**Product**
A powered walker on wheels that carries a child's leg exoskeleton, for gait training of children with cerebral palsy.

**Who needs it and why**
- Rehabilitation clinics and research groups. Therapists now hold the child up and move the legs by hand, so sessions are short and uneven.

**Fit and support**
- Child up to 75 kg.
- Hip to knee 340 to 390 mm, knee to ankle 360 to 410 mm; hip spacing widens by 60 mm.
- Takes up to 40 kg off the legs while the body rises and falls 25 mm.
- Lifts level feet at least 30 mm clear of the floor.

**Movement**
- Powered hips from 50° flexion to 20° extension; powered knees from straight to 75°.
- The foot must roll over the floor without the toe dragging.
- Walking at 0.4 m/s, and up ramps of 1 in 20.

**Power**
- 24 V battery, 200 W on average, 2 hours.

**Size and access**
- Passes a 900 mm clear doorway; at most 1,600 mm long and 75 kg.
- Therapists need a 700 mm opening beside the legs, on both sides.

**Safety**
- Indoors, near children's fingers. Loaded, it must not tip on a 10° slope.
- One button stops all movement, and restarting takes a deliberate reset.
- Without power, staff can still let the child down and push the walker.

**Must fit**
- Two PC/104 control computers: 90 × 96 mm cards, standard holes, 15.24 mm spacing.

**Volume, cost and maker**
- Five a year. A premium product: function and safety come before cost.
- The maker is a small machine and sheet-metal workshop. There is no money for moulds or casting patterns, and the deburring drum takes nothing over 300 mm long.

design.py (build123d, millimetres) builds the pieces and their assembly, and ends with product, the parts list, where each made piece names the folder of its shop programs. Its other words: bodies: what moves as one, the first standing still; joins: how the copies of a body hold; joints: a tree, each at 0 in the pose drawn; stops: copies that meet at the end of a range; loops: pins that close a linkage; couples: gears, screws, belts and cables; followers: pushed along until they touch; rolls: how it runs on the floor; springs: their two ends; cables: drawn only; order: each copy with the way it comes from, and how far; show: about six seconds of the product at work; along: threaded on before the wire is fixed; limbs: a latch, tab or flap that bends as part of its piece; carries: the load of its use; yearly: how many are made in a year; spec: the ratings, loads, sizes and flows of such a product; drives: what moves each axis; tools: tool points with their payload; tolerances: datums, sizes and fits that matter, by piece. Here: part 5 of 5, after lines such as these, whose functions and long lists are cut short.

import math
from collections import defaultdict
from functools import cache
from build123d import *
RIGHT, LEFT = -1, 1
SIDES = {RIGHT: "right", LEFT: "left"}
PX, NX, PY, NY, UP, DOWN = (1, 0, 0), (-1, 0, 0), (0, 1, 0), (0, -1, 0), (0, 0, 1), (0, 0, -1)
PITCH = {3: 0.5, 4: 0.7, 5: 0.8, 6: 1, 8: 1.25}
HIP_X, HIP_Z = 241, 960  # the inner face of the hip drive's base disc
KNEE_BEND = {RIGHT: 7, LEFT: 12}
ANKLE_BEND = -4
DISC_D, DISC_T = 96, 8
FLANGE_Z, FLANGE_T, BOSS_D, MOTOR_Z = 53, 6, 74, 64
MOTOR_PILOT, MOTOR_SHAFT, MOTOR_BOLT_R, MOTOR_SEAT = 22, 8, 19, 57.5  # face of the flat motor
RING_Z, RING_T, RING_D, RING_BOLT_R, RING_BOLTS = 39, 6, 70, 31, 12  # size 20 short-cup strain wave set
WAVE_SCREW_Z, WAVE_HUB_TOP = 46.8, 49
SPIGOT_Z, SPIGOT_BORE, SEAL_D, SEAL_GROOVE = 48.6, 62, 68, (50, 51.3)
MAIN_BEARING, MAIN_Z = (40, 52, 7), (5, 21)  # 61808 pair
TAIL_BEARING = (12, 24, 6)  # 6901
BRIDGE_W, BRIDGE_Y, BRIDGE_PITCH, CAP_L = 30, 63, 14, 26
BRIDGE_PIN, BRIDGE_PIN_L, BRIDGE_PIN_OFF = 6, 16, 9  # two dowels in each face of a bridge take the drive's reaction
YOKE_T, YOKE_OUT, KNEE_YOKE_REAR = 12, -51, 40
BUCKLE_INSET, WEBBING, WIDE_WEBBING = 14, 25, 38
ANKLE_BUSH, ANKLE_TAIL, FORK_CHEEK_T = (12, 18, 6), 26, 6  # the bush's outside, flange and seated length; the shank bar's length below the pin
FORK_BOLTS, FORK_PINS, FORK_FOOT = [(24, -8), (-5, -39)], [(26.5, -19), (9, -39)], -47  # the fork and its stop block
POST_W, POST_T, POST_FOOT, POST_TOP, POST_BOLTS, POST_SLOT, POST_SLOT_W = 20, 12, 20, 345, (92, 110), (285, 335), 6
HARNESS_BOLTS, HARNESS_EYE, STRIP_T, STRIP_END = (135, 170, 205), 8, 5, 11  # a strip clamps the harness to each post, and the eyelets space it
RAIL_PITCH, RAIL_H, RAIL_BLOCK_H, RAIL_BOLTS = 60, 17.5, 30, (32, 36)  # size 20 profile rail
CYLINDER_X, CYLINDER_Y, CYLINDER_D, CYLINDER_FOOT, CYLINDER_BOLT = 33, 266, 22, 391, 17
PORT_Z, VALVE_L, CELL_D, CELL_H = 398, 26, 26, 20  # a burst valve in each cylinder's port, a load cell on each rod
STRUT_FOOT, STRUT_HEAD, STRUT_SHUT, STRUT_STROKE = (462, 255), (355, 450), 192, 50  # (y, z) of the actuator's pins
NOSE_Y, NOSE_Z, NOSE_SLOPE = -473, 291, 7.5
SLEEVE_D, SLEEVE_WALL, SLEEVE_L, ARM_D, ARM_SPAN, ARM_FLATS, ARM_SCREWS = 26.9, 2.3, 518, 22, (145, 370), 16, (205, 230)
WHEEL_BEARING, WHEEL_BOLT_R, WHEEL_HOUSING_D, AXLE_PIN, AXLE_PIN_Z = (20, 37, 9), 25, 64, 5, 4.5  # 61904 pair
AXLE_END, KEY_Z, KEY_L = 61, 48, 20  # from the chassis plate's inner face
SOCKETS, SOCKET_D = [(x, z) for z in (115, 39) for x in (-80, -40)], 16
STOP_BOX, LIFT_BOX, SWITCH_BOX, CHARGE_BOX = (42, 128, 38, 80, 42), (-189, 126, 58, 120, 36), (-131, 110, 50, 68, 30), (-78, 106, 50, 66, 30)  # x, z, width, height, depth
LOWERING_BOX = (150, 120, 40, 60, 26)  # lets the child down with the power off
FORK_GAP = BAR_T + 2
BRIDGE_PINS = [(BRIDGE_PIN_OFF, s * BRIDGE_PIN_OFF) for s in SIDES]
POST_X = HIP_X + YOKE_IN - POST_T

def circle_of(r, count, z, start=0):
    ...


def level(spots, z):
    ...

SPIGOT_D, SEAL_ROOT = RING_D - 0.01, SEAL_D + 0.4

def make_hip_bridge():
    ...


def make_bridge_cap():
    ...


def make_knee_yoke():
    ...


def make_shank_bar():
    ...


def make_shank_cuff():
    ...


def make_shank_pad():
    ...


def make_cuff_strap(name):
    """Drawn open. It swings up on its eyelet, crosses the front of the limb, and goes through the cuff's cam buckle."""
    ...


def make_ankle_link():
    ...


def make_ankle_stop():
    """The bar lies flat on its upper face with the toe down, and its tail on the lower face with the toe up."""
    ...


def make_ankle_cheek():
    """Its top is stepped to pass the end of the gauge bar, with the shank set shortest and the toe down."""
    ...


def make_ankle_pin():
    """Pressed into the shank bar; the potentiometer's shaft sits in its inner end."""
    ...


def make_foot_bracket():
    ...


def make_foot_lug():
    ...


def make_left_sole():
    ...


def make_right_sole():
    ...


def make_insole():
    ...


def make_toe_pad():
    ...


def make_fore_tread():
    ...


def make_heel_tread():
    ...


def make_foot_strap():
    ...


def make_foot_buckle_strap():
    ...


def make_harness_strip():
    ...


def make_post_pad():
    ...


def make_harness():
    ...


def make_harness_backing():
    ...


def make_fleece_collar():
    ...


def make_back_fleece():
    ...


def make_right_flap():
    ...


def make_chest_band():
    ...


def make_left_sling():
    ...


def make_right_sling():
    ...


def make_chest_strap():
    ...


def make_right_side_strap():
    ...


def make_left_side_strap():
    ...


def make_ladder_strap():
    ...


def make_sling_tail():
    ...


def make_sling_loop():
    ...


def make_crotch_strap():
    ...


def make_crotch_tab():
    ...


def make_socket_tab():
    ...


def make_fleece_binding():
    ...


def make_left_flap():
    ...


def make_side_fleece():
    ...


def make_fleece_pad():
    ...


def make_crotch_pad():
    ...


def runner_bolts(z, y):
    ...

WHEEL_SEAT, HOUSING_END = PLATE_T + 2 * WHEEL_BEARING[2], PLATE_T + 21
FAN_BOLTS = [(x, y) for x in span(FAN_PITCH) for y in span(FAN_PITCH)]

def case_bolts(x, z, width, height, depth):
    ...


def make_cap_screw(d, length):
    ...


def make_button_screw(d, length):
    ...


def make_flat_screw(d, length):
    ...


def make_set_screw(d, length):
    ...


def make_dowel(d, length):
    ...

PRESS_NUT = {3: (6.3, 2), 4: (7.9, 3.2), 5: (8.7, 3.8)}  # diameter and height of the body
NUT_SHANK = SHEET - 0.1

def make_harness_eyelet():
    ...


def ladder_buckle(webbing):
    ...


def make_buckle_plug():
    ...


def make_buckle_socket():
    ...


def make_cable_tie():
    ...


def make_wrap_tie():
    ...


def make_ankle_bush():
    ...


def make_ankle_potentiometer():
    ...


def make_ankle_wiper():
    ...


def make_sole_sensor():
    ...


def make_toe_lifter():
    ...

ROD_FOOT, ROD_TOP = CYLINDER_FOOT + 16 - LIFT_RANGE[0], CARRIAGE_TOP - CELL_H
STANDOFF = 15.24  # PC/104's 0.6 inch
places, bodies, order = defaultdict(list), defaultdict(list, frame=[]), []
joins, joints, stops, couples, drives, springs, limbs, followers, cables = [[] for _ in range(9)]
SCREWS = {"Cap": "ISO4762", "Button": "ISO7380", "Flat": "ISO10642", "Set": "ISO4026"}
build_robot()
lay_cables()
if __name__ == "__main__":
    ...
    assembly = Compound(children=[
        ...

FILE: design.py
        *[at * make_shank_bar() for at in places["Shank bar"]],  # Shank bar
        *[at * make_shank_cuff() for at in places["Shank cuff"]],  # Shank cuff
        *[at * make_shank_pad() for at in places["Shank pad"]],  # Shank pad
        *[at * make_cuff_strap("Lower shank strap") for at in places["Lower shank strap"]],  # Lower shank strap
        *[at * make_cuff_strap("Upper shank strap") for at in places["Upper shank strap"]],  # Upper shank strap
        *[at * make_cable_tie() for at in places["Cable tie"]],  # Cable tie
        *[at * make_wrap_tie() for at in places["Wrap tie"]],  # Wrap tie
        *[at * make_ankle_link() for at in places["Ankle link"]],  # Ankle link
        *[at * make_ankle_bush() for at in places["Ankle bush"]],  # Ankle bush
        *[at * make_ankle_stop() for at in places["Ankle stop"]],  # Ankle stop
        *[at * make_ankle_cheek() for at in places["Ankle cheek"]],  # Ankle cheek
        *[at * make_foot_bracket() for at in places["Foot bracket"]],  # Foot bracket
        *[at * make_right_sole() for at in places["Right sole"]],  # Right sole
        *[at * make_foot_lug() for at in places["Foot lug"]],  # Foot lug
        *[at * make_sole_sensor() for at in places["Sole sensor"]],  # Sole sensor
        *[at * make_insole() for at in places["Insole"]],  # Insole
        *[at * make_toe_pad() for at in places["Toe pad"]],  # Toe pad
        *[at * make_foot_buckle_strap() for at in places["Foot buckle strap"]],  # Foot buckle strap
        *[at * make_foot_strap() for at in places["Foot strap"]],  # Foot strap
        *[at * ladder_buckle(WEBBING) for at in places["Webbing buckle"]],  # Webbing buckle
        *[at * make_fore_tread() for at in places["Fore tread"]],  # Fore tread
        *[at * make_heel_tread() for at in places["Heel tread"]],  # Heel tread
        *[at * make_ankle_pin() for at in places["Ankle pin"]],  # Ankle pin
        *[at * make_ankle_potentiometer() for at in places["Ankle potentiometer"]],  # Ankle potentiometer
        *[at * make_ankle_wiper() for at in places["Ankle potentiometer wiper"]],  # Ankle potentiometer wiper
        *[at * make_toe_lifter() for at in places["Toe lifter"]],  # Toe lifter
        *[at * make_knee_yoke() for at in places["Knee yoke"]],  # Knee yoke
        *[at * make_bridge_cap() for at in places["Bridge cap"]],  # Bridge cap
        *[at * make_hip_bridge() for at in places["Hip bridge"]],  # Hip bridge
        *[at * make_cuff_strap("Long cuff strap") for at in places["Long cuff strap"]],  # Long cuff strap
        *[at * make_ladder_strap() for at in places["Ladder strap"]],  # Ladder strap
        *[at * make_left_sole() for at in places["Left sole"]],  # Left sole
        *[at * make_harness_backing() for at in places["Harness backing"]],  # Harness backing
        *[at * make_harness() for at in places["Harness"]],  # Harness
        *[at * make_harness_eyelet() for at in places["Harness eyelet"]],  # Harness eyelet
        *[at * make_fleece_collar() for at in places["Fleece collar"]],  # Fleece collar
        *[at * make_back_fleece() for at in places["Back fleece"]],  # Back fleece
        *[at * make_right_flap() for at in places["Right flap"]],  # Right flap
        *[at * make_left_flap() for at in places["Left flap"]],  # Left flap
        *[at * make_side_fleece() for at in places["Side fleece"]],  # Side fleece
        *[at * make_fleece_binding() for at in places["Fleece binding"]],  # Fleece binding
        *[at * make_chest_band() for at in places["Chest band"]],  # Chest band
        *[at * make_chest_strap() for at in places["Chest strap"]],  # Chest strap
        *[at * make_buckle_plug() for at in places["Buckle plug"]],  # Buckle plug
        *[at * make_buckle_socket() for at in places["Buckle socket"]],  # Buckle socket
        *[at * make_socket_tab() for at in places["Left chest band"]],  # Left chest band
        *[at * make_crotch_strap() for at in places["Crotch strap"]],  # Crotch strap
        *[at * make_fleece_pad() for at in places["Fleece pad"]],  # Fleece pad
        *[at * make_crotch_pad() for at in places["Crotch pad"]],  # Crotch pad
        *[at * ladder_buckle(WIDE_WEBBING) for at in places["Crotch buckle"]],  # Crotch buckle
        *[at * make_crotch_tab() for at in places["Crotch tab"]],  # Crotch tab
        *[at * make_harness_strip() for at in places["Harness strip"]],  # Harness strip
        *[at * make_post_pad() for at in places["Post pad"]],  # Post pad
        *[at * make_right_sling() for at in places["Right sling"]],  # Right sling
        *[at * make_sling_loop() for at in places["Sling loop"]],  # Sling loop
        *[at * make_right_side_strap() for at in places["Right side strap"]],  # Right side strap
        *[at * make_sling_tail() for at in places["Sling tail"]],  # Sling tail
        *[at * make_left_sling() for at in places["Left sling"]],  # Left sling
        *[at * make_left_side_strap() for at in places["Left side strap"]],  # Left side strap
        *[at * ladder_buckle(20) for at in places["Strap slider"]],  # Strap slider
        *[at * make_socket_tab() for at in places["Sling tab"]],  # Sling tab
        *[at * make_button_screw(3, 6) for at in places["Button screw M3x6, thread lock"]],  # Button screw M3x6, thread lock
        *[at * make_button_screw(3, 20) for at in places["Button screw M3x20"]],  # Button screw M3x20
        *[at * make_button_screw(4, 8) for at in places["Button screw M4x8, thread lock"]],  # Button screw M4x8, thread lock
        *[at * make_button_screw(4, 10) for at in places["Button screw M4x10"]],  # Button screw M4x10
        *[at * make_button_screw(4, 10) for at in places["Button screw M4x10, thread lock"]],  # Button screw M4x10, thread lock
        *[at * make_button_screw(4, 12) for at in places["Button screw M4x12"]],  # Button screw M4x12
        *[at * make_button_screw(4, 16) for at in places["Button screw M4x16"]],  # Button screw M4x16
        *[at * make_button_screw(5, 10) for at in places["Button screw M5x10, thread lock"]],  # Button screw M5x10, thread lock
        *[at * make_button_screw(5, 12) for at in places["Button screw M5x12, thread lock"]],  # Button screw M5x12, thread lock
        *[at * make_button_screw(5, 20) for at in places["Button screw M5x20"]],  # Button screw M5x20
        *[at * make_button_screw(5, 25) for at in places["Button screw M5x25"]],  # Button screw M5x25
        *[at * make_button_screw(6, 12) for at in places["Button screw M6x12, thread lock"]],  # Button screw M6x12, thread lock
        *[at * make_button_screw(6, 16) for at in places["Button screw M6x16, thread lock"]],  # Button screw M6x16, thread lock
        *[at * make_button_screw(6, 20) for at in places["Button screw M6x20"]],  # Button screw M6x20
        *[at * make_button_screw(6, 25) for at in places["Button screw M6x25"]],  # Button screw M6x25
        *[at * make_button_screw(6, 30) for at in places["Button screw M6x30"]],  # Button screw M6x30
        *[at * make_button_screw(6, 40) for at in places["Button screw M6x40"]],  # Button screw M6x40
        *[at * make_button_screw(8, 20) for at in places["Button screw M8x20, thread lock"]],  # Button screw M8x20, thread lock
        *[at * make_button_screw(8, 35) for at in places["Button screw M8x35"]],  # Button screw M8x35
        *[at * make_button_screw(8, 55) for at in places["Button screw M8x55"]],  # Button screw M8x55
        *[at * make_cap_screw(3, 6) for at in places["Cap screw M3x6, thread lock"]],  # Cap screw M3x6, thread lock
        *[at * make_cap_screw(3, 8) for at in places["Cap screw M3x8, thread lock"]],  # Cap screw M3x8, thread lock
        *[at * make_cap_screw(3, 12) for at in places["Cap screw M3x12"]],  # Cap screw M3x12
        *[at * make_cap_screw(3, 20) for at in places["Cap screw M3x20"]],  # Cap screw M3x20
        *[at * make_cap_screw(4, 10) for at in places["Cap screw M4x10, thread lock"]],  # Cap screw M4x10, thread lock
        *[at * make_cap_screw(4, 12) for at in places["Cap screw M4x12"]],  # Cap screw M4x12
        *[at * make_cap_screw(4, 55) for at in places["Cap screw M4x55"]],  # Cap screw M4x55
        *[at * make_cap_screw(5, 12) for at in places["Cap screw M5x12, thread lock"]],  # Cap screw M5x12, thread lock
        *[at * make_cap_screw(5, 16) for at in places["Cap screw M5x16"]],  # Cap screw M5x16
        *[at * make_cap_screw(5, 20) for at in places["Cap screw M5x20"]],  # Cap screw M5x20
        *[at * make_cap_screw(5, 25) for at in places["Cap screw M5x25"]],  # Cap screw M5x25
        *[at * make_cap_screw(5, 35) for at in places["Cap screw M5x35"]],  # Cap screw M5x35
        *[at * make_cap_screw(5, 40) for at in places["Cap screw M5x40"]],  # Cap screw M5x40
        *[at * make_cap_screw(6, 20) for at in places["Cap screw M6x20"]],  # Cap screw M6x20
        *[at * make_cap_screw(6, 25) for at in places["Cap screw M6x25"]],  # Cap screw M6x25
        *[at * make_cap_screw(6, 90) for at in places["Cap screw M6x90"]],  # Cap screw M6x90
        *[at * make_cap_screw(8, 30) for at in places["Cap screw M8x30"]],  # Cap screw M8x30
        *[at * make_cap_screw(8, 35) for at in places["Cap screw M8x35"]],  # Cap screw M8x35
        *[at * make_cap_screw(8, 55) for at in places["Cap screw M8x55"]],  # Cap screw M8x55
        *[at * make_cap_screw(8, 70) for at in places["Cap screw M8x70"]],  # Cap screw M8x70
        *[at * make_dowel(3, 16) for at in places["Dowel 3x16"]],  # Dowel 3x16
        *[at * make_dowel(5, 24) for at in places["Dowel 5x24"]],  # Dowel 5x24
        *[at * make_dowel(5, 26) for at in places["Dowel 5x26"]],  # Dowel 5x26
        *[at * make_dowel(6, 16) for at in places["Dowel 6x16"]],  # Dowel 6x16
        *[at * make_dowel(6, 40) for at in places["Dowel 6x40"]],  # Dowel 6x40
        *[at * make_dowel(8, 40) for at in places["Dowel 8x40"]],  # Dowel 8x40
        *[at * make_dowel(8, 50) for at in places["Dowel 8x50"]],  # Dowel 8x50
        *[at * make_flat_screw(4, 8) for at in places["Flat screw M4x8, thread lock"]],  # Flat screw M4x8, thread lock
        *[at * make_flat_screw(4, 10) for at in places["Flat screw M4x10, thread lock"]],  # Flat screw M4x10, thread lock
        *[at * make_flat_screw(5, 20) for at in places["Flat screw M5x20"]],  # Flat screw M5x20
        *[at * make_flat_screw(6, 20) for at in places["Flat screw M6x20"]],  # Flat screw M6x20
        *[at * make_set_screw(3, 3) for at in places["Set screw M3x3, thread lock"]],  # Set screw M3x3, thread lock
        *[at * make_set_screw(4, 8) for at in places["Set screw M4x8, thread lock"]],  # Set screw M4x8, thread lock
        *[at * make_set_screw(6, 12) for at in places["Set screw M6x12, thread lock"]],  # Set screw M6x12, thread lock
    ])


def made(material, finish, *names, **more):
    return {name: {"folder": name.lower().replace(" ", "_").replace("-", "_"), "material": material, "finish": finish, **more} for name in names}


def bought(what, material, finish=None, **more):
    return {"bought": what, "material": material, "finish": finish or material, **more}


def thread(d, spots, way, length, male=False, pitch=None):
    return [{"male": male, "d": d, "pitch": pitch or PITCH[d], "from": list(spot), "to": [a + length * b for a, b in zip(spot, way)]} for spot in spots]


def case_threads(case):
    return thread(4, [(0, z - case[1], 0) for x, z in case_bolts(*case)], UP, 10)


def dowel_seats(*spots):
    """Holes for a pair of dowels are reamed on the mill to a close position, so that any copy fits any other."""
    return {"features": [{"at": list(spot), "position": 0.02} for spot in spots]}


STRAIN_WAVE = "strain wave reducer component set CSD-20-160, size 20, 160:1"
FLAT_MOTOR = "flat brushless motor EC 60 flat, 24 V 100 W, 0.28 N m, 4250 rpm, with Hall sensors and cover, and behind it a spring-applied 0.4 N m brake, 24 V 6 W, with hand release"
GEARMOTOR = "geared DC motor 24 V 100 W, 63:1, 10 N m at 65 rpm, 12 mm shaft with cross hole, with optical encoder, suppression, and a spring-applied 0.4 N m brake with hand release"
ACTUATOR = "self-locking linear actuator 24 V 1000 N, 50 mm stroke, with limit switches"
CYLINDER = "hydraulic lift cylinder, 16 mm bore, 300 mm stroke, 750 N at 40 bar"
CASTER, ROLLER, REAR_WHEEL = "swivel caster 200 x 32 with M8 stem and a swivel lock worked by a lever", "bumper roller 62 x 20 with ball bearings", "solid wheel 180 x 30, 20 mm keyed bore"
JOINT_POT, ANKLE_POT, STOP_SWITCH = "hollow-shaft potentiometer 10k, 25 mm ribbed bore", "rotary potentiometer 10k with a 4 mm shaft", "latching emergency stop button in its box, 2 NC, 24 V 3 A"

pieces = {
    **made("aluminium 7075-T6", "aluminium", "Base disc", "Gear housing", "Motor flange", "Output hub", "Hub collar", "Long spacer", "Short spacer", "Knee yoke", "Hip yoke", "Thigh gauge bar", "Shank gauge bar", "Thigh bar", "Shank bar"),
    **made("aluminium 7075-T6", "#7a2a24 anodised aluminium", "Output link"),
    **made("aluminium 7075-T6", "#262626 anodised aluminium", "Ankle link", "Ankle stop", "Ankle cheek"),
    **made("aluminium 6061-T6", "aluminium", "Inner race spacer", "Outer race spacer", "Hip bridge", "Knee bridge", "Knee plate", "Bridge cap", "Cuff clamp", "Clamp cap", "Foot bracket", "Foot lug",
           "Side block", "Pelvic bar", "Dock block", "Grip bracket", "Grip core", "Harness strip", "Mast", "Lift carriage", "Rod yoke", "Sprung shelf", "Shelf block", "Seat bracket", "Spring plate", "Spring guide", "Clamp cheek", "Axle hub", "Axle ring",
           "Caster arm", "Spine block", "Spine angle", "Front plate", "Rear plate", "Tray rail", "Chassis side", "Axle housing"),
    **made("aluminium 6061-T6", "#8c8677 anodised aluminium", "Central beam", "Spine plate"),
    **made("aluminium 6061-T6", "#c8552a anodised aluminium", "Top bar"),
    **made("aluminium 6061-T6", "#b03028 anodised aluminium", "Red axle ring", folder="axle_ring"),
    **made("aluminium 6061-T6", "#202020 anodised aluminium", "Left sole", "Right sole"),
    **made("aluminium 5052-H32", "#202020 anodised aluminium", "Thigh cuff", "Shank cuff"),
    **made("aluminium 5052-H32", "aluminium", "Battery tray", "Battery hold-down", "Rear panel", "Upper rear panel", "Lower front panel", "Upper front panel", "End panel", "Box floor", "Box shelf"),
    **made("aluminium 5052-H32", "#56648a paint", "Box lid"),
    **made("stainless steel 304", "stainless steel", "Crossbar", "Motor cover", "Mast sleeve"),
    **made("alloy steel 42CrMo4", "blackened steel", "Stop post", "Strap post"),
    **made("alloy steel 42CrMo4", "steel", "Ankle pin"),
    **made("aluminium 7075-T6", "#6f6857 anodised aluminium", "Front extension"),
    **made("steel C45", "steel", "Stub axle"),
    **made("spring steel", "blackened steel", "Suspension spring"),
    **made("PA12", "black plastic", "Board holder"),
    **made("PA12", "#9a9c98 plastic", "Board cover"),
    **made("FR4", "green", "Joint board", "Power board"),
    **made("foam", "#161616 foam", "Thigh pad", "Shank pad", "Battery cradle"),
    **made("foam", "#4a4544 foam", "Post pad"),
    **made("foam", "#d6dc3c foam", "Insole"),
    **made("foam", "#38383a foam", "Toe pad"),
    **made("fabric", "#4a4544 fabric", "Harness", "Harness backing"),
    **made("fabric", "#54494a fabric", "Right flap", "Left flap"),
    **made("fabric", "#151515 fabric", "Left sling", "Right sling", "Sling tail", "Crotch strap", "Cuff strap", "Long cuff strap", "Ladder strap", "Foot strap",
           "Upper shank strap", "Lower shank strap", "Sling loop", "Crotch tab", "Sling tab"),
    **made("rubber", "black rubber", "Fore tread", "Heel tread"),
    **made("fabric", "#c4222a fabric", "Chest band", "Chest strap", "Fleece binding"),
    **made("fabric", "#c4222a fabric", "Left chest band", folder="sling_tab"),
    **made("fabric", "#b9b9b9 fabric", "Left side strap", "Right side strap", "Foot buckle strap"),
    **made("fabric", "#1c2470 fabric", "Crotch pad"),
    **made("felt", "#85868a felt", "Side fleece", "Fleece collar", "Fleece pad"),
    **made("felt", "#b39b80 felt", "Back fleece"),
    "Circular spline": bought(STRAIN_WAVE, "ductile iron", "blackened steel", grams=70),
    "Flexspline": bought(STRAIN_WAVE, "steel", grams=22),
    "Wave generator": bought(STRAIN_WAVE, "steel", grams=55, threads=thread(3, [(MOTOR_SHAFT / 2, 0, WAVE_SCREW_Z)], PX, 3)),
    "Motor stator": bought(FLAT_MOTOR, "steel", "#1a1a1a paint", grams=510, threads=thread(4, circle_of(MOTOR_BOLT_R, 3, MOTOR_Z), UP, 7.5)),
    "Motor rotor": bought(FLAT_MOTOR, "steel", grams=160),
    "O-ring": {"bought": f"ORING {SEAL_D}x1", "material": "rubber NBR"},
    **{f"{name} {race} ring": bought(what, "steel", grams=grams / 2) for race in ("inner", "outer")
       for name, what, grams in (("Output bearing", "sealed ball bearing 61808, 40 x 52 x 7", 32), ("Wheel bearing", "sealed ball bearing 61904, 20 x 37 x 9", 37))},
    **{f"Yoke bearing {race} ring": {"bought": "BEARING 6901"} for race in ("inner", "outer")},
    "Joint potentiometer": bought(JOINT_POT, "PA6", "#70726f plastic", grams=16),
    "Joint potentiometer wiper": bought(JOINT_POT, "PA6", "black plastic", grams=5),
    "Ankle potentiometer": bought(ANKLE_POT, "PA6", "#a83a28 plastic", grams=10),
    "Ankle potentiometer wiper": bought(ANKLE_POT, "PA6", "black plastic", grams=0.5),
    "Strain gauge bridge": bought("full strain gauge bridge 350 ohm under rubber tape", "rubber", "#d8bc20 rubber", grams=5),
    "Sole sensor": bought("force-sensing resistor, 18 mm", "PET", "black plastic", grams=0.3),
    "Ankle bush": bought("flanged steel-backed PTFE bush 10 x 12 x 7", "steel", grams=3),
    "Toe lifter": bought("elastic strap 18 mm with a row of eyes, 1.5 N/mm, free length 255", "rubber", "#151515 rubber", grams=9, flexible=True),
    "Cuff buckle": bought("cam buckle for 25 mm webbing, 0.7 kN", "PA6-GF30", "black plastic", grams=7),
    "Thigh buckle": bought("cam buckle for 38 mm webbing, 1 kN", "PA6-GF30", "black plastic", grams=10),
    "Strap eyelet": bought("flanged eyelet 4.3 x 6 x 15", "stainless steel", grams=2),
    "Harness eyelet": bought("flanged eyelet 5.3 x 8 x 14, 6.5 long", "stainless steel", grams=2),
    "Buckle plug": bought("plug of a side-release buckle for 25 mm webbing, 0.8 kN", "acetal (POM)", "black plastic", grams=6),
    "Buckle socket": bought("socket of a side-release buckle for 25 mm webbing, 0.8 kN", "acetal (POM)", "black plastic", grams=6),
    "Strap slider": bought("ladder buckle for 20 mm webbing", "acetal (POM)", "black plastic", grams=4),
    "Webbing buckle": bought("ladder buckle for 25 mm webbing", "acetal (POM)", "black plastic", grams=8),
    "Crotch buckle": bought("steel ladder buckle for 38 mm webbing, 5 kN", "steel", "blackened steel", grams=42),
    "Cable tie": bought("cable tie 4.8 mm", "PA6", "black plastic", grams=1),
    "Wrap tie": bought("cable tie 2.5 mm", "PA6", "black plastic", grams=0.3),
    "Cable saddle": bought("twin saddle clamp for 7 mm cables", "aluminium", grams=8),
    "Foam grip": bought("foam handgrip for 22 mm bar", "foam", "#161616 foam", grams=18),
    "Star knob": bought("star knob 50 with M8 x 35 stud", "steel", "black plastic", grams=45, threads=thread(8, [(0, 0, 0)], DOWN, 35, male=True)),
    "Lift rail": bought("profile rail HGR20, 510 long", "steel", grams=1130),
    "Spring rail": bought("profile rail HGR20, 420 long", "steel", grams=930),
    "Rail block": bought("profile rail block HGH20CA, size 20", "steel", grams=300, threads=thread(5, runner_bolts(0, RAIL_BLOCK_H), NY, 8)),
    "Lift cylinder": bought(CYLINDER, "steel", "#1e1e1e paint", grams=520, threads=thread(10, [(0, CYLINDER_D / 2, PORT_Z)], NY, 9, pitch=1)),
    "Piston rod": bought(CYLINDER, "steel", "chrome", grams=250, threads=thread(6, [(0, 0, ROD_TOP)], DOWN, 14)),
    "Hydraulic pump": bought("electric hydraulic pump 24 V 70 W for two cylinders, with holding valve", "aluminium", grams=2200),
    "Support actuator": bought(ACTUATOR, "aluminium", "#6a2c28 paint", grams=800),
    "Support actuator rod": bought(ACTUATOR, "stainless steel", grams=200),
    "Load cell": bought("in-line load cell 1 kN with 5 V amplifier, M6 stud and M6 hole", "stainless steel", grams=60, threads=thread(6, [(0, 0, 0)], DOWN, 10, male=True) + thread(6, [(0, 0, CELL_H)], DOWN, 12)),
    "Burst valve": bought("hose burst valve M10 x 1 with bonded seal and hose end, shuts at 0.4 l/min", "steel", "zinc steel", grams=25, threads=thread(10, [(0, 0, 0)], DOWN, 7, male=True, pitch=1)),
    "Lowering valve": bought("manual lowering valve in its block, spring-closed, 0.1 l/min at 25 bar", "aluminium", grams=140, threads=case_threads(LOWERING_BOX)),
    "Pin buffer": bought("rubber buffer ring 8 x 14 x 8, 90 Shore A", "rubber", "black rubber", grams=1),
    "Wire potentiometer": bought("draw-wire potentiometer 10k, 400 mm", "PA6", "black plastic", grams=30),
    "Wheel gearmotor": bought(GEARMOTOR, "steel", "#303030 paint", grams=2000, threads=thread(5, circle_of(WHEEL_BOLT_R, 4, 0, 45), DOWN, 12)),
    "Wheel gearmotor shaft": bought(GEARMOTOR, "steel", grams=130),
    "Wheel key": bought(f"parallel key DIN 6885 A 6 x 6 x {KEY_L}", "steel", grams=5),
    "Wheel washer": bought("mudguard washer 6.4 x 25 x 2", "stainless steel", grams=7),
    "Rear wheel": bought(REAR_WHEEL, "PA6-GF30", "black plastic", grams=240),
    "Rear tyre": bought(REAR_WHEEL, "rubber", "#8a8a68 rubber", grams=200),
    "Caster stem": bought(CASTER, "steel", "#383838 paint", grams=90, threads=thread(8, [(0, 0, NOSE_Z - ARM_FLATS / 2)], DOWN, 18)),
    "Caster fork": bought(CASTER, "PA6-GF30", "black plastic", grams=330),
    "Caster wheel": bought(CASTER, "PA6-GF30", "black plastic", grams=200),
    "Caster tyre": bought(CASTER, "rubber", "#6f6c60 rubber", grams=230),
    "Bumper roller hub": bought(ROLLER, "steel", grams=25),
    "Bumper roller": bought(ROLLER, "TPU", "black plastic", grams=50),
    "Cable wrap": bought("adhesive rubber tape, wound on", "rubber", "#202020 rubber", grams=15),
    "Battery": bought("high-rate lithium iron phosphate battery 12 V 22 Ah in a 181 x 167 x 77 case, 50 A lasting, 100 A for 10 s, with protection circuit and thermistor", "ABS", "#202020 plastic", grams=2800),
    "Battery socket": bought("keyed two-pole battery socket, 50 A lasting, 120 A peak", "PC", "#8e9092 plastic", grams=28),
    "Battery plug": bought("keyed two-pole battery plug, 50 A lasting, 120 A peak", "PC", "#8e9092 plastic", grams=28),
    "Fan": bought("fan 92 x 25, 24 V 2 W, with M4 inserts", "PBT-GF30", "black plastic", grams=90, threads=thread(4, level(FAN_BOLTS, 0), UP, 25)),
    "Fan guard": bought("wire fan guard 92", "steel", "chrome", grams=22),
    "Lift controller": bought("controller for the lift pump, 24 V 5 A", "ABS", "#3a3a3a plastic", grams=180, threads=case_threads(LIFT_BOX)),
    "Main switch": bought("main switch in its box, 24 V 10 A", "ABS", "#6c6c68 plastic", grams=70, threads=case_threads(SWITCH_BOX)),
    "Charging socket": bought("charging socket in its box, 24 V 3 A", "ABS", "#b4b2a6 plastic", grams=70, threads=case_threads(CHARGE_BOX)),
    "Emergency stop box": bought(STOP_SWITCH, "PC", "#d9ae14 plastic", grams=90, threads=case_threads(STOP_BOX)),
    "Emergency stop button": bought(STOP_SWITCH, "PC", "#b8281e plastic", grams=15),
    "Leg connector": bought("circular panel socket M16 with its keyed plug, 3 poles of 14 A and 11 for signals and the brake", "brass", "nickel", grams=45, threads=thread(SOCKET_D, [(0, 0, 0)], DOWN, 12, male=True, pitch=1)),
    "Connector nut": bought("panel nut M16 x 1", "brass", "nickel", grams=3, threads=thread(SOCKET_D, [(0, 0, 0)], UP, 3, pitch=1)),
    "Grommet": bought("cable grommet for a 25 mm hole", "rubber", "black rubber", grams=2),
    "Servo drive": bought("servo drive 24 V, 6 A lasting, 12 A peak, with CAN and a brake output", "aluminium", "#2a4a8a paint", grams=95),
    "Contactor": bought("contactor 24 V coil, 100 A, with mirror contact", "PA6", "black plastic", grams=190),
    "Safety relay": bought("two-channel safety relay 24 V with cross-fault detection and monitored reset, 3 safety contacts of 6 A and a status contact", "PA6", "#d9ae14 plastic", grams=140),
    "Reset button": bought("push button M16 x 1 with guard ring, 1 NO, 24 V 1 A", "PA6", "#5a1c18 plastic", grams=10, threads=thread(SOCKET_D, [(0, 0, 0)], DOWN, 12, male=True, pitch=1)),
    "CAN hub": bought("CAN hub 5 V 1 W, four repeated ports, each terminated with 120 ohm and with a fused 5 V feed", "PA6", "#9a9c98 plastic", grams=50),
    "Motor fuse block": bought("fuse block 100 A with six 15 A fuses, one of 7.5 A and a minus bar", "PA6", "black plastic", grams=90),
    "Fuse block": bought("fuse block with a slow 60 A fuse for the motor rail, eight branch fuses ahead of it, and a minus bar", "PA6", "black plastic", grams=110),
    "Converter": bought("isolated converter 24 V to 5 V, 50 W", "aluminium", grams=160),
    "Computer": bought("PC/104 computer 5 V 10 W with CAN, Ethernet, analogue inputs and relay outputs", "FR4", "green", grams=120),
    "Standoff": bought("hexagon standoff M3 x 15.24, male and female", "brass", grams=3, threads=thread(3, [(0, 0, 0)], DOWN, 5, male=True) + thread(3, [(0, 0, STANDOFF)], DOWN, 7)),
    "Mast plug": bought("ribbed end plug for a 50 x 30 tube", "HDPE", "black plastic", grams=6),
    **{f"Knurled press nut M{d}": bought(f"knurled press nut M{d} for 2 mm sheet", "steel", "zinc steel", grams=grams, threads=thread(d, [(0, 0, -NUT_SHANK)], UP, NUT_SHANK + PRESS_NUT[d][1]))
       for d, grams in ((3, 0.5), (4, 1.1), (5, 1.4))},
    "Cover screw": {"bought": "TAPPING 2.9x25"},
    **{name: bought("large washer ISO 7093 M5", "stainless steel", grams=1.4) for name in ("Hub washer", "Stop washer")},
    "Stop buffer": bought("polyurethane buffer sleeve 15.6 x 20 x 17, 95 Shore A", "TPU", "black plastic", grams=2.4),
    "Hub shim": bought("shim ring DIN 988 12 x 18 x 1", "steel", grams=1.1),
    **{f"Lock nut M{d}": {"bought": f"ISO7040 M{d}"} for d in (6, 8)},
    **{name: {"bought": f"{SCREWS[name.split()[0]]} {name.split()[2].strip(',')}", "finish": "zinc steel"} for name in places if " screw M" in name},
    **{name: {"bought": f"ISO2338 {name.split()[1]}"} for name in places if name.startswith("Dowel")},
}


def leg_pose(side, hip, knee, ankle):
    word = SIDES[side]
    return {f"{word} hip": hip, f"{word} knee": knee - KNEE_BEND[side], f"{word} ankle": ankle - ANKLE_BEND}


def stride(front):
    """Half a gait cycle: one leg swings through and lands, the other pushes back."""
    return [{"move": {**leg_pose(front, 22, 56, -6), **leg_pose(-front, -3, 6, -6)}, "seconds": 0.7}, {"move": {**leg_pose(front, 19, 7, 0), **leg_pose(-front, -13, 14, -12)}, "seconds": 0.6}]


WALKING_LIFT = -30  # the soles just skim the floor
walk = [*stride(RIGHT), *stride(LEFT), *stride(RIGHT)]
for count, phase in enumerate(walk, 1):
    phase["move"]["roll"] = 150 * count

product = {
    "name": "Pediatric gait rehabilitation exoskeleton and powered walker",
    "yearly": 5,
    "pieces": pieces,
    "bodies": bodies,
    "joins": joins,
    "joints": joints,
    "stops": stops,
    "loops": [{"between": ["actuator rod", "spring seat"], "at": [0, *STRUT_HEAD], "axis": PX}],
    "couples": couples,
    "springs": springs,
    "limbs": limbs,
    "followers": followers,
    "drives": drives,
    "tools": [{"on": f"Strap post-{k}", "at": [side * (POST_X + POST_T / 2), 0, HIP_Z + HARNESS_BOLTS[1]], "payload_kg": 37.5} for k, side in enumerate(SIDES, 1)],
    "carries": [{"on": ["Strap post-1", "Strap post-2"], "newtons": 736}],
    "rolls": {"along": NY, "wheels": [[f"{word} {wheel}", f"{tyre_name}-{k}"] for k, word in enumerate(SIDES.values(), 1) for wheel, tyre_name in (("wheel", "Rear tyre"), ("caster wheel", "Caster tyre"))]},
    # Battery rail, 24 V 22 Ah, 50 A lasting and 100 A peak: batteries > keyed plug > fuse block; charging socket, control rail and logic rail have fuses of their own, ahead of the motor rail's
    # Motor rail, 24 V, 43 A lasting and 79 A peak: slow 60 A fuse > two contactors in series > motor fuse block > a 7.5 A fuse and a 5.5 mm lead for the lift controller (5 A), a 15 A fuse and a lead for each of six servo drives (6 A, 12 A peak); a black lead returns to the minus bar
    # Control rail, 24 V 4 A: fuse block > main switch > safety relay, and power board > four fans (0.1 A each; one blows into each box, one out), first contactor's coil and actuator relays
    # Logic rail, 5 V 10 A: main switch > converter > two computers > CAN hub > leg connectors > six joint boards (0.1 A each), which make their own 3.3 V
    # Sensor bus: four CAN branches, each with 120 ohm in the hub and, by JP1, on its last board (hip, or shank); the knee's board passes the bus on at its terminals
    # Hip and knee motors with Hall sensors and brakes: servo drives 4, 5, 1, 2 > leg connectors > 7 mm hybrid cables, whose 5 V and CAN pairs branch off to the joint board ahead of the motor's plug
    # Wheel motors with encoders and brakes: servo drives 3 and 6 > 6 mm cables and 4 mm encoder leads through both floors; the drives hold these and the joints' brakes off only while the motor rail is live
    # Lift pump: lift controller > 5.5 mm lead; a hose to each cylinder's burst valve. Weight support actuator: relays K1 and K2 of the power board > 4 mm lead
    # Joint potentiometers and gauge bridges: J2 of the drive's joint board, 3 mm leads. Ankle potentiometers and sole sensors: J2 of the shank's board
    # Load cells and draw-wire potentiometers: the computer's analogue inputs, 3 mm leads. The cells lie above the suspension's stops, so they weigh all that the lift carries
    # Stop button: each NC contact is a channel of the safety relay. Two of its contacts close J2 of the power board (first contactor, K1 and K2), the third the second contactor, and its status goes to the computer
    # After a stop nothing starts until the button is released and reset is pressed, through both contactors' mirror contacts. The computers stay on; the wheels and joints brake, and the lifts hold by valve and screw
    "cables": cables,
    "order": order,
    "tolerances": {
        "Motor flange": {"features": [{"at": [SPIGOT_D / 2, 0, FLANGE_Z - 1], "size": "js6"}, {"at": [(MOTOR_PILOT + 0.02) / 2, 0, MOTOR_Z - 1.5], "size": "JS7", "position": 0.02}]},
        "Output hub": {"features": [{"at": [(MAIN_BEARING[0] + 0.01) / 2, 0, MAIN_Z[1]], "size": "js6"}, {"at": [(TAIL_BEARING[0] + 0.01) / 2, 0, YOKE_OUT - 2], "size": "js6"}]},
        "Gear housing": {"features": [{"at": [MAIN_BEARING[1] / 2, 0, MAIN_Z[1]], "size": "H7"}, {"at": [(RING_D + 0.02) / 2, 0, RING_Z + 3], "size": "JS6", "position": 0.02}]},
        "Base disc": dowel_seats(*[(s * x, BRIDGE_Y + y, DISC_T / 2) for s in SIDES for x, y in BRIDGE_PINS]),
        **dict.fromkeys(("Hip bridge", "Knee bridge"), dowel_seats(*level(BRIDGE_PINS, -BRIDGE_PIN_L / 4), *level(BRIDGE_PINS, YOKE_OUT + BRIDGE_PIN_L / 4))),
        **dict.fromkeys(("Hip yoke", "Knee yoke"), dowel_seats(*[(x, BRIDGE_Y + y, YOKE_T / 2) for x, y in BRIDGE_PINS])),
        **dict.fromkeys(("Ankle link", "Ankle cheek"), dowel_seats(*level([(0, 0), *FORK_PINS], FORK_CHEEK_T / 2))),
        "Ankle stop": dowel_seats(*level(FORK_PINS, FORK_GAP / 2)),
        "Stub axle": {"features": [{"at": [(WHEEL_BEARING[0] + 0.01) / 2, 0, WHEEL_SEAT - 5], "size": "js6"}]},
        "Axle housing": {"features": [{"at": [WHEEL_BEARING[1] / 2, 0, WHEEL_SEAT - 5], "size": "H7"}]},
    },
    "show": [{"move": {"hip lift": 50}, "seconds": 0.7}, {"move": {"hip lift": WALKING_LIFT, "weight support": 18}, "seconds": 0.9}, *walk,
             {"move": {"hip lift": 0, "weight support": 0, **{f"{word} {name}": 0 for word in SIDES.values() for name in ("hip", "knee", "ankle")}}, "seconds": 0.9}],
    "spec": {"grams": 59000, "volts": 24, "watts": 200, "run_hours": 2},
}
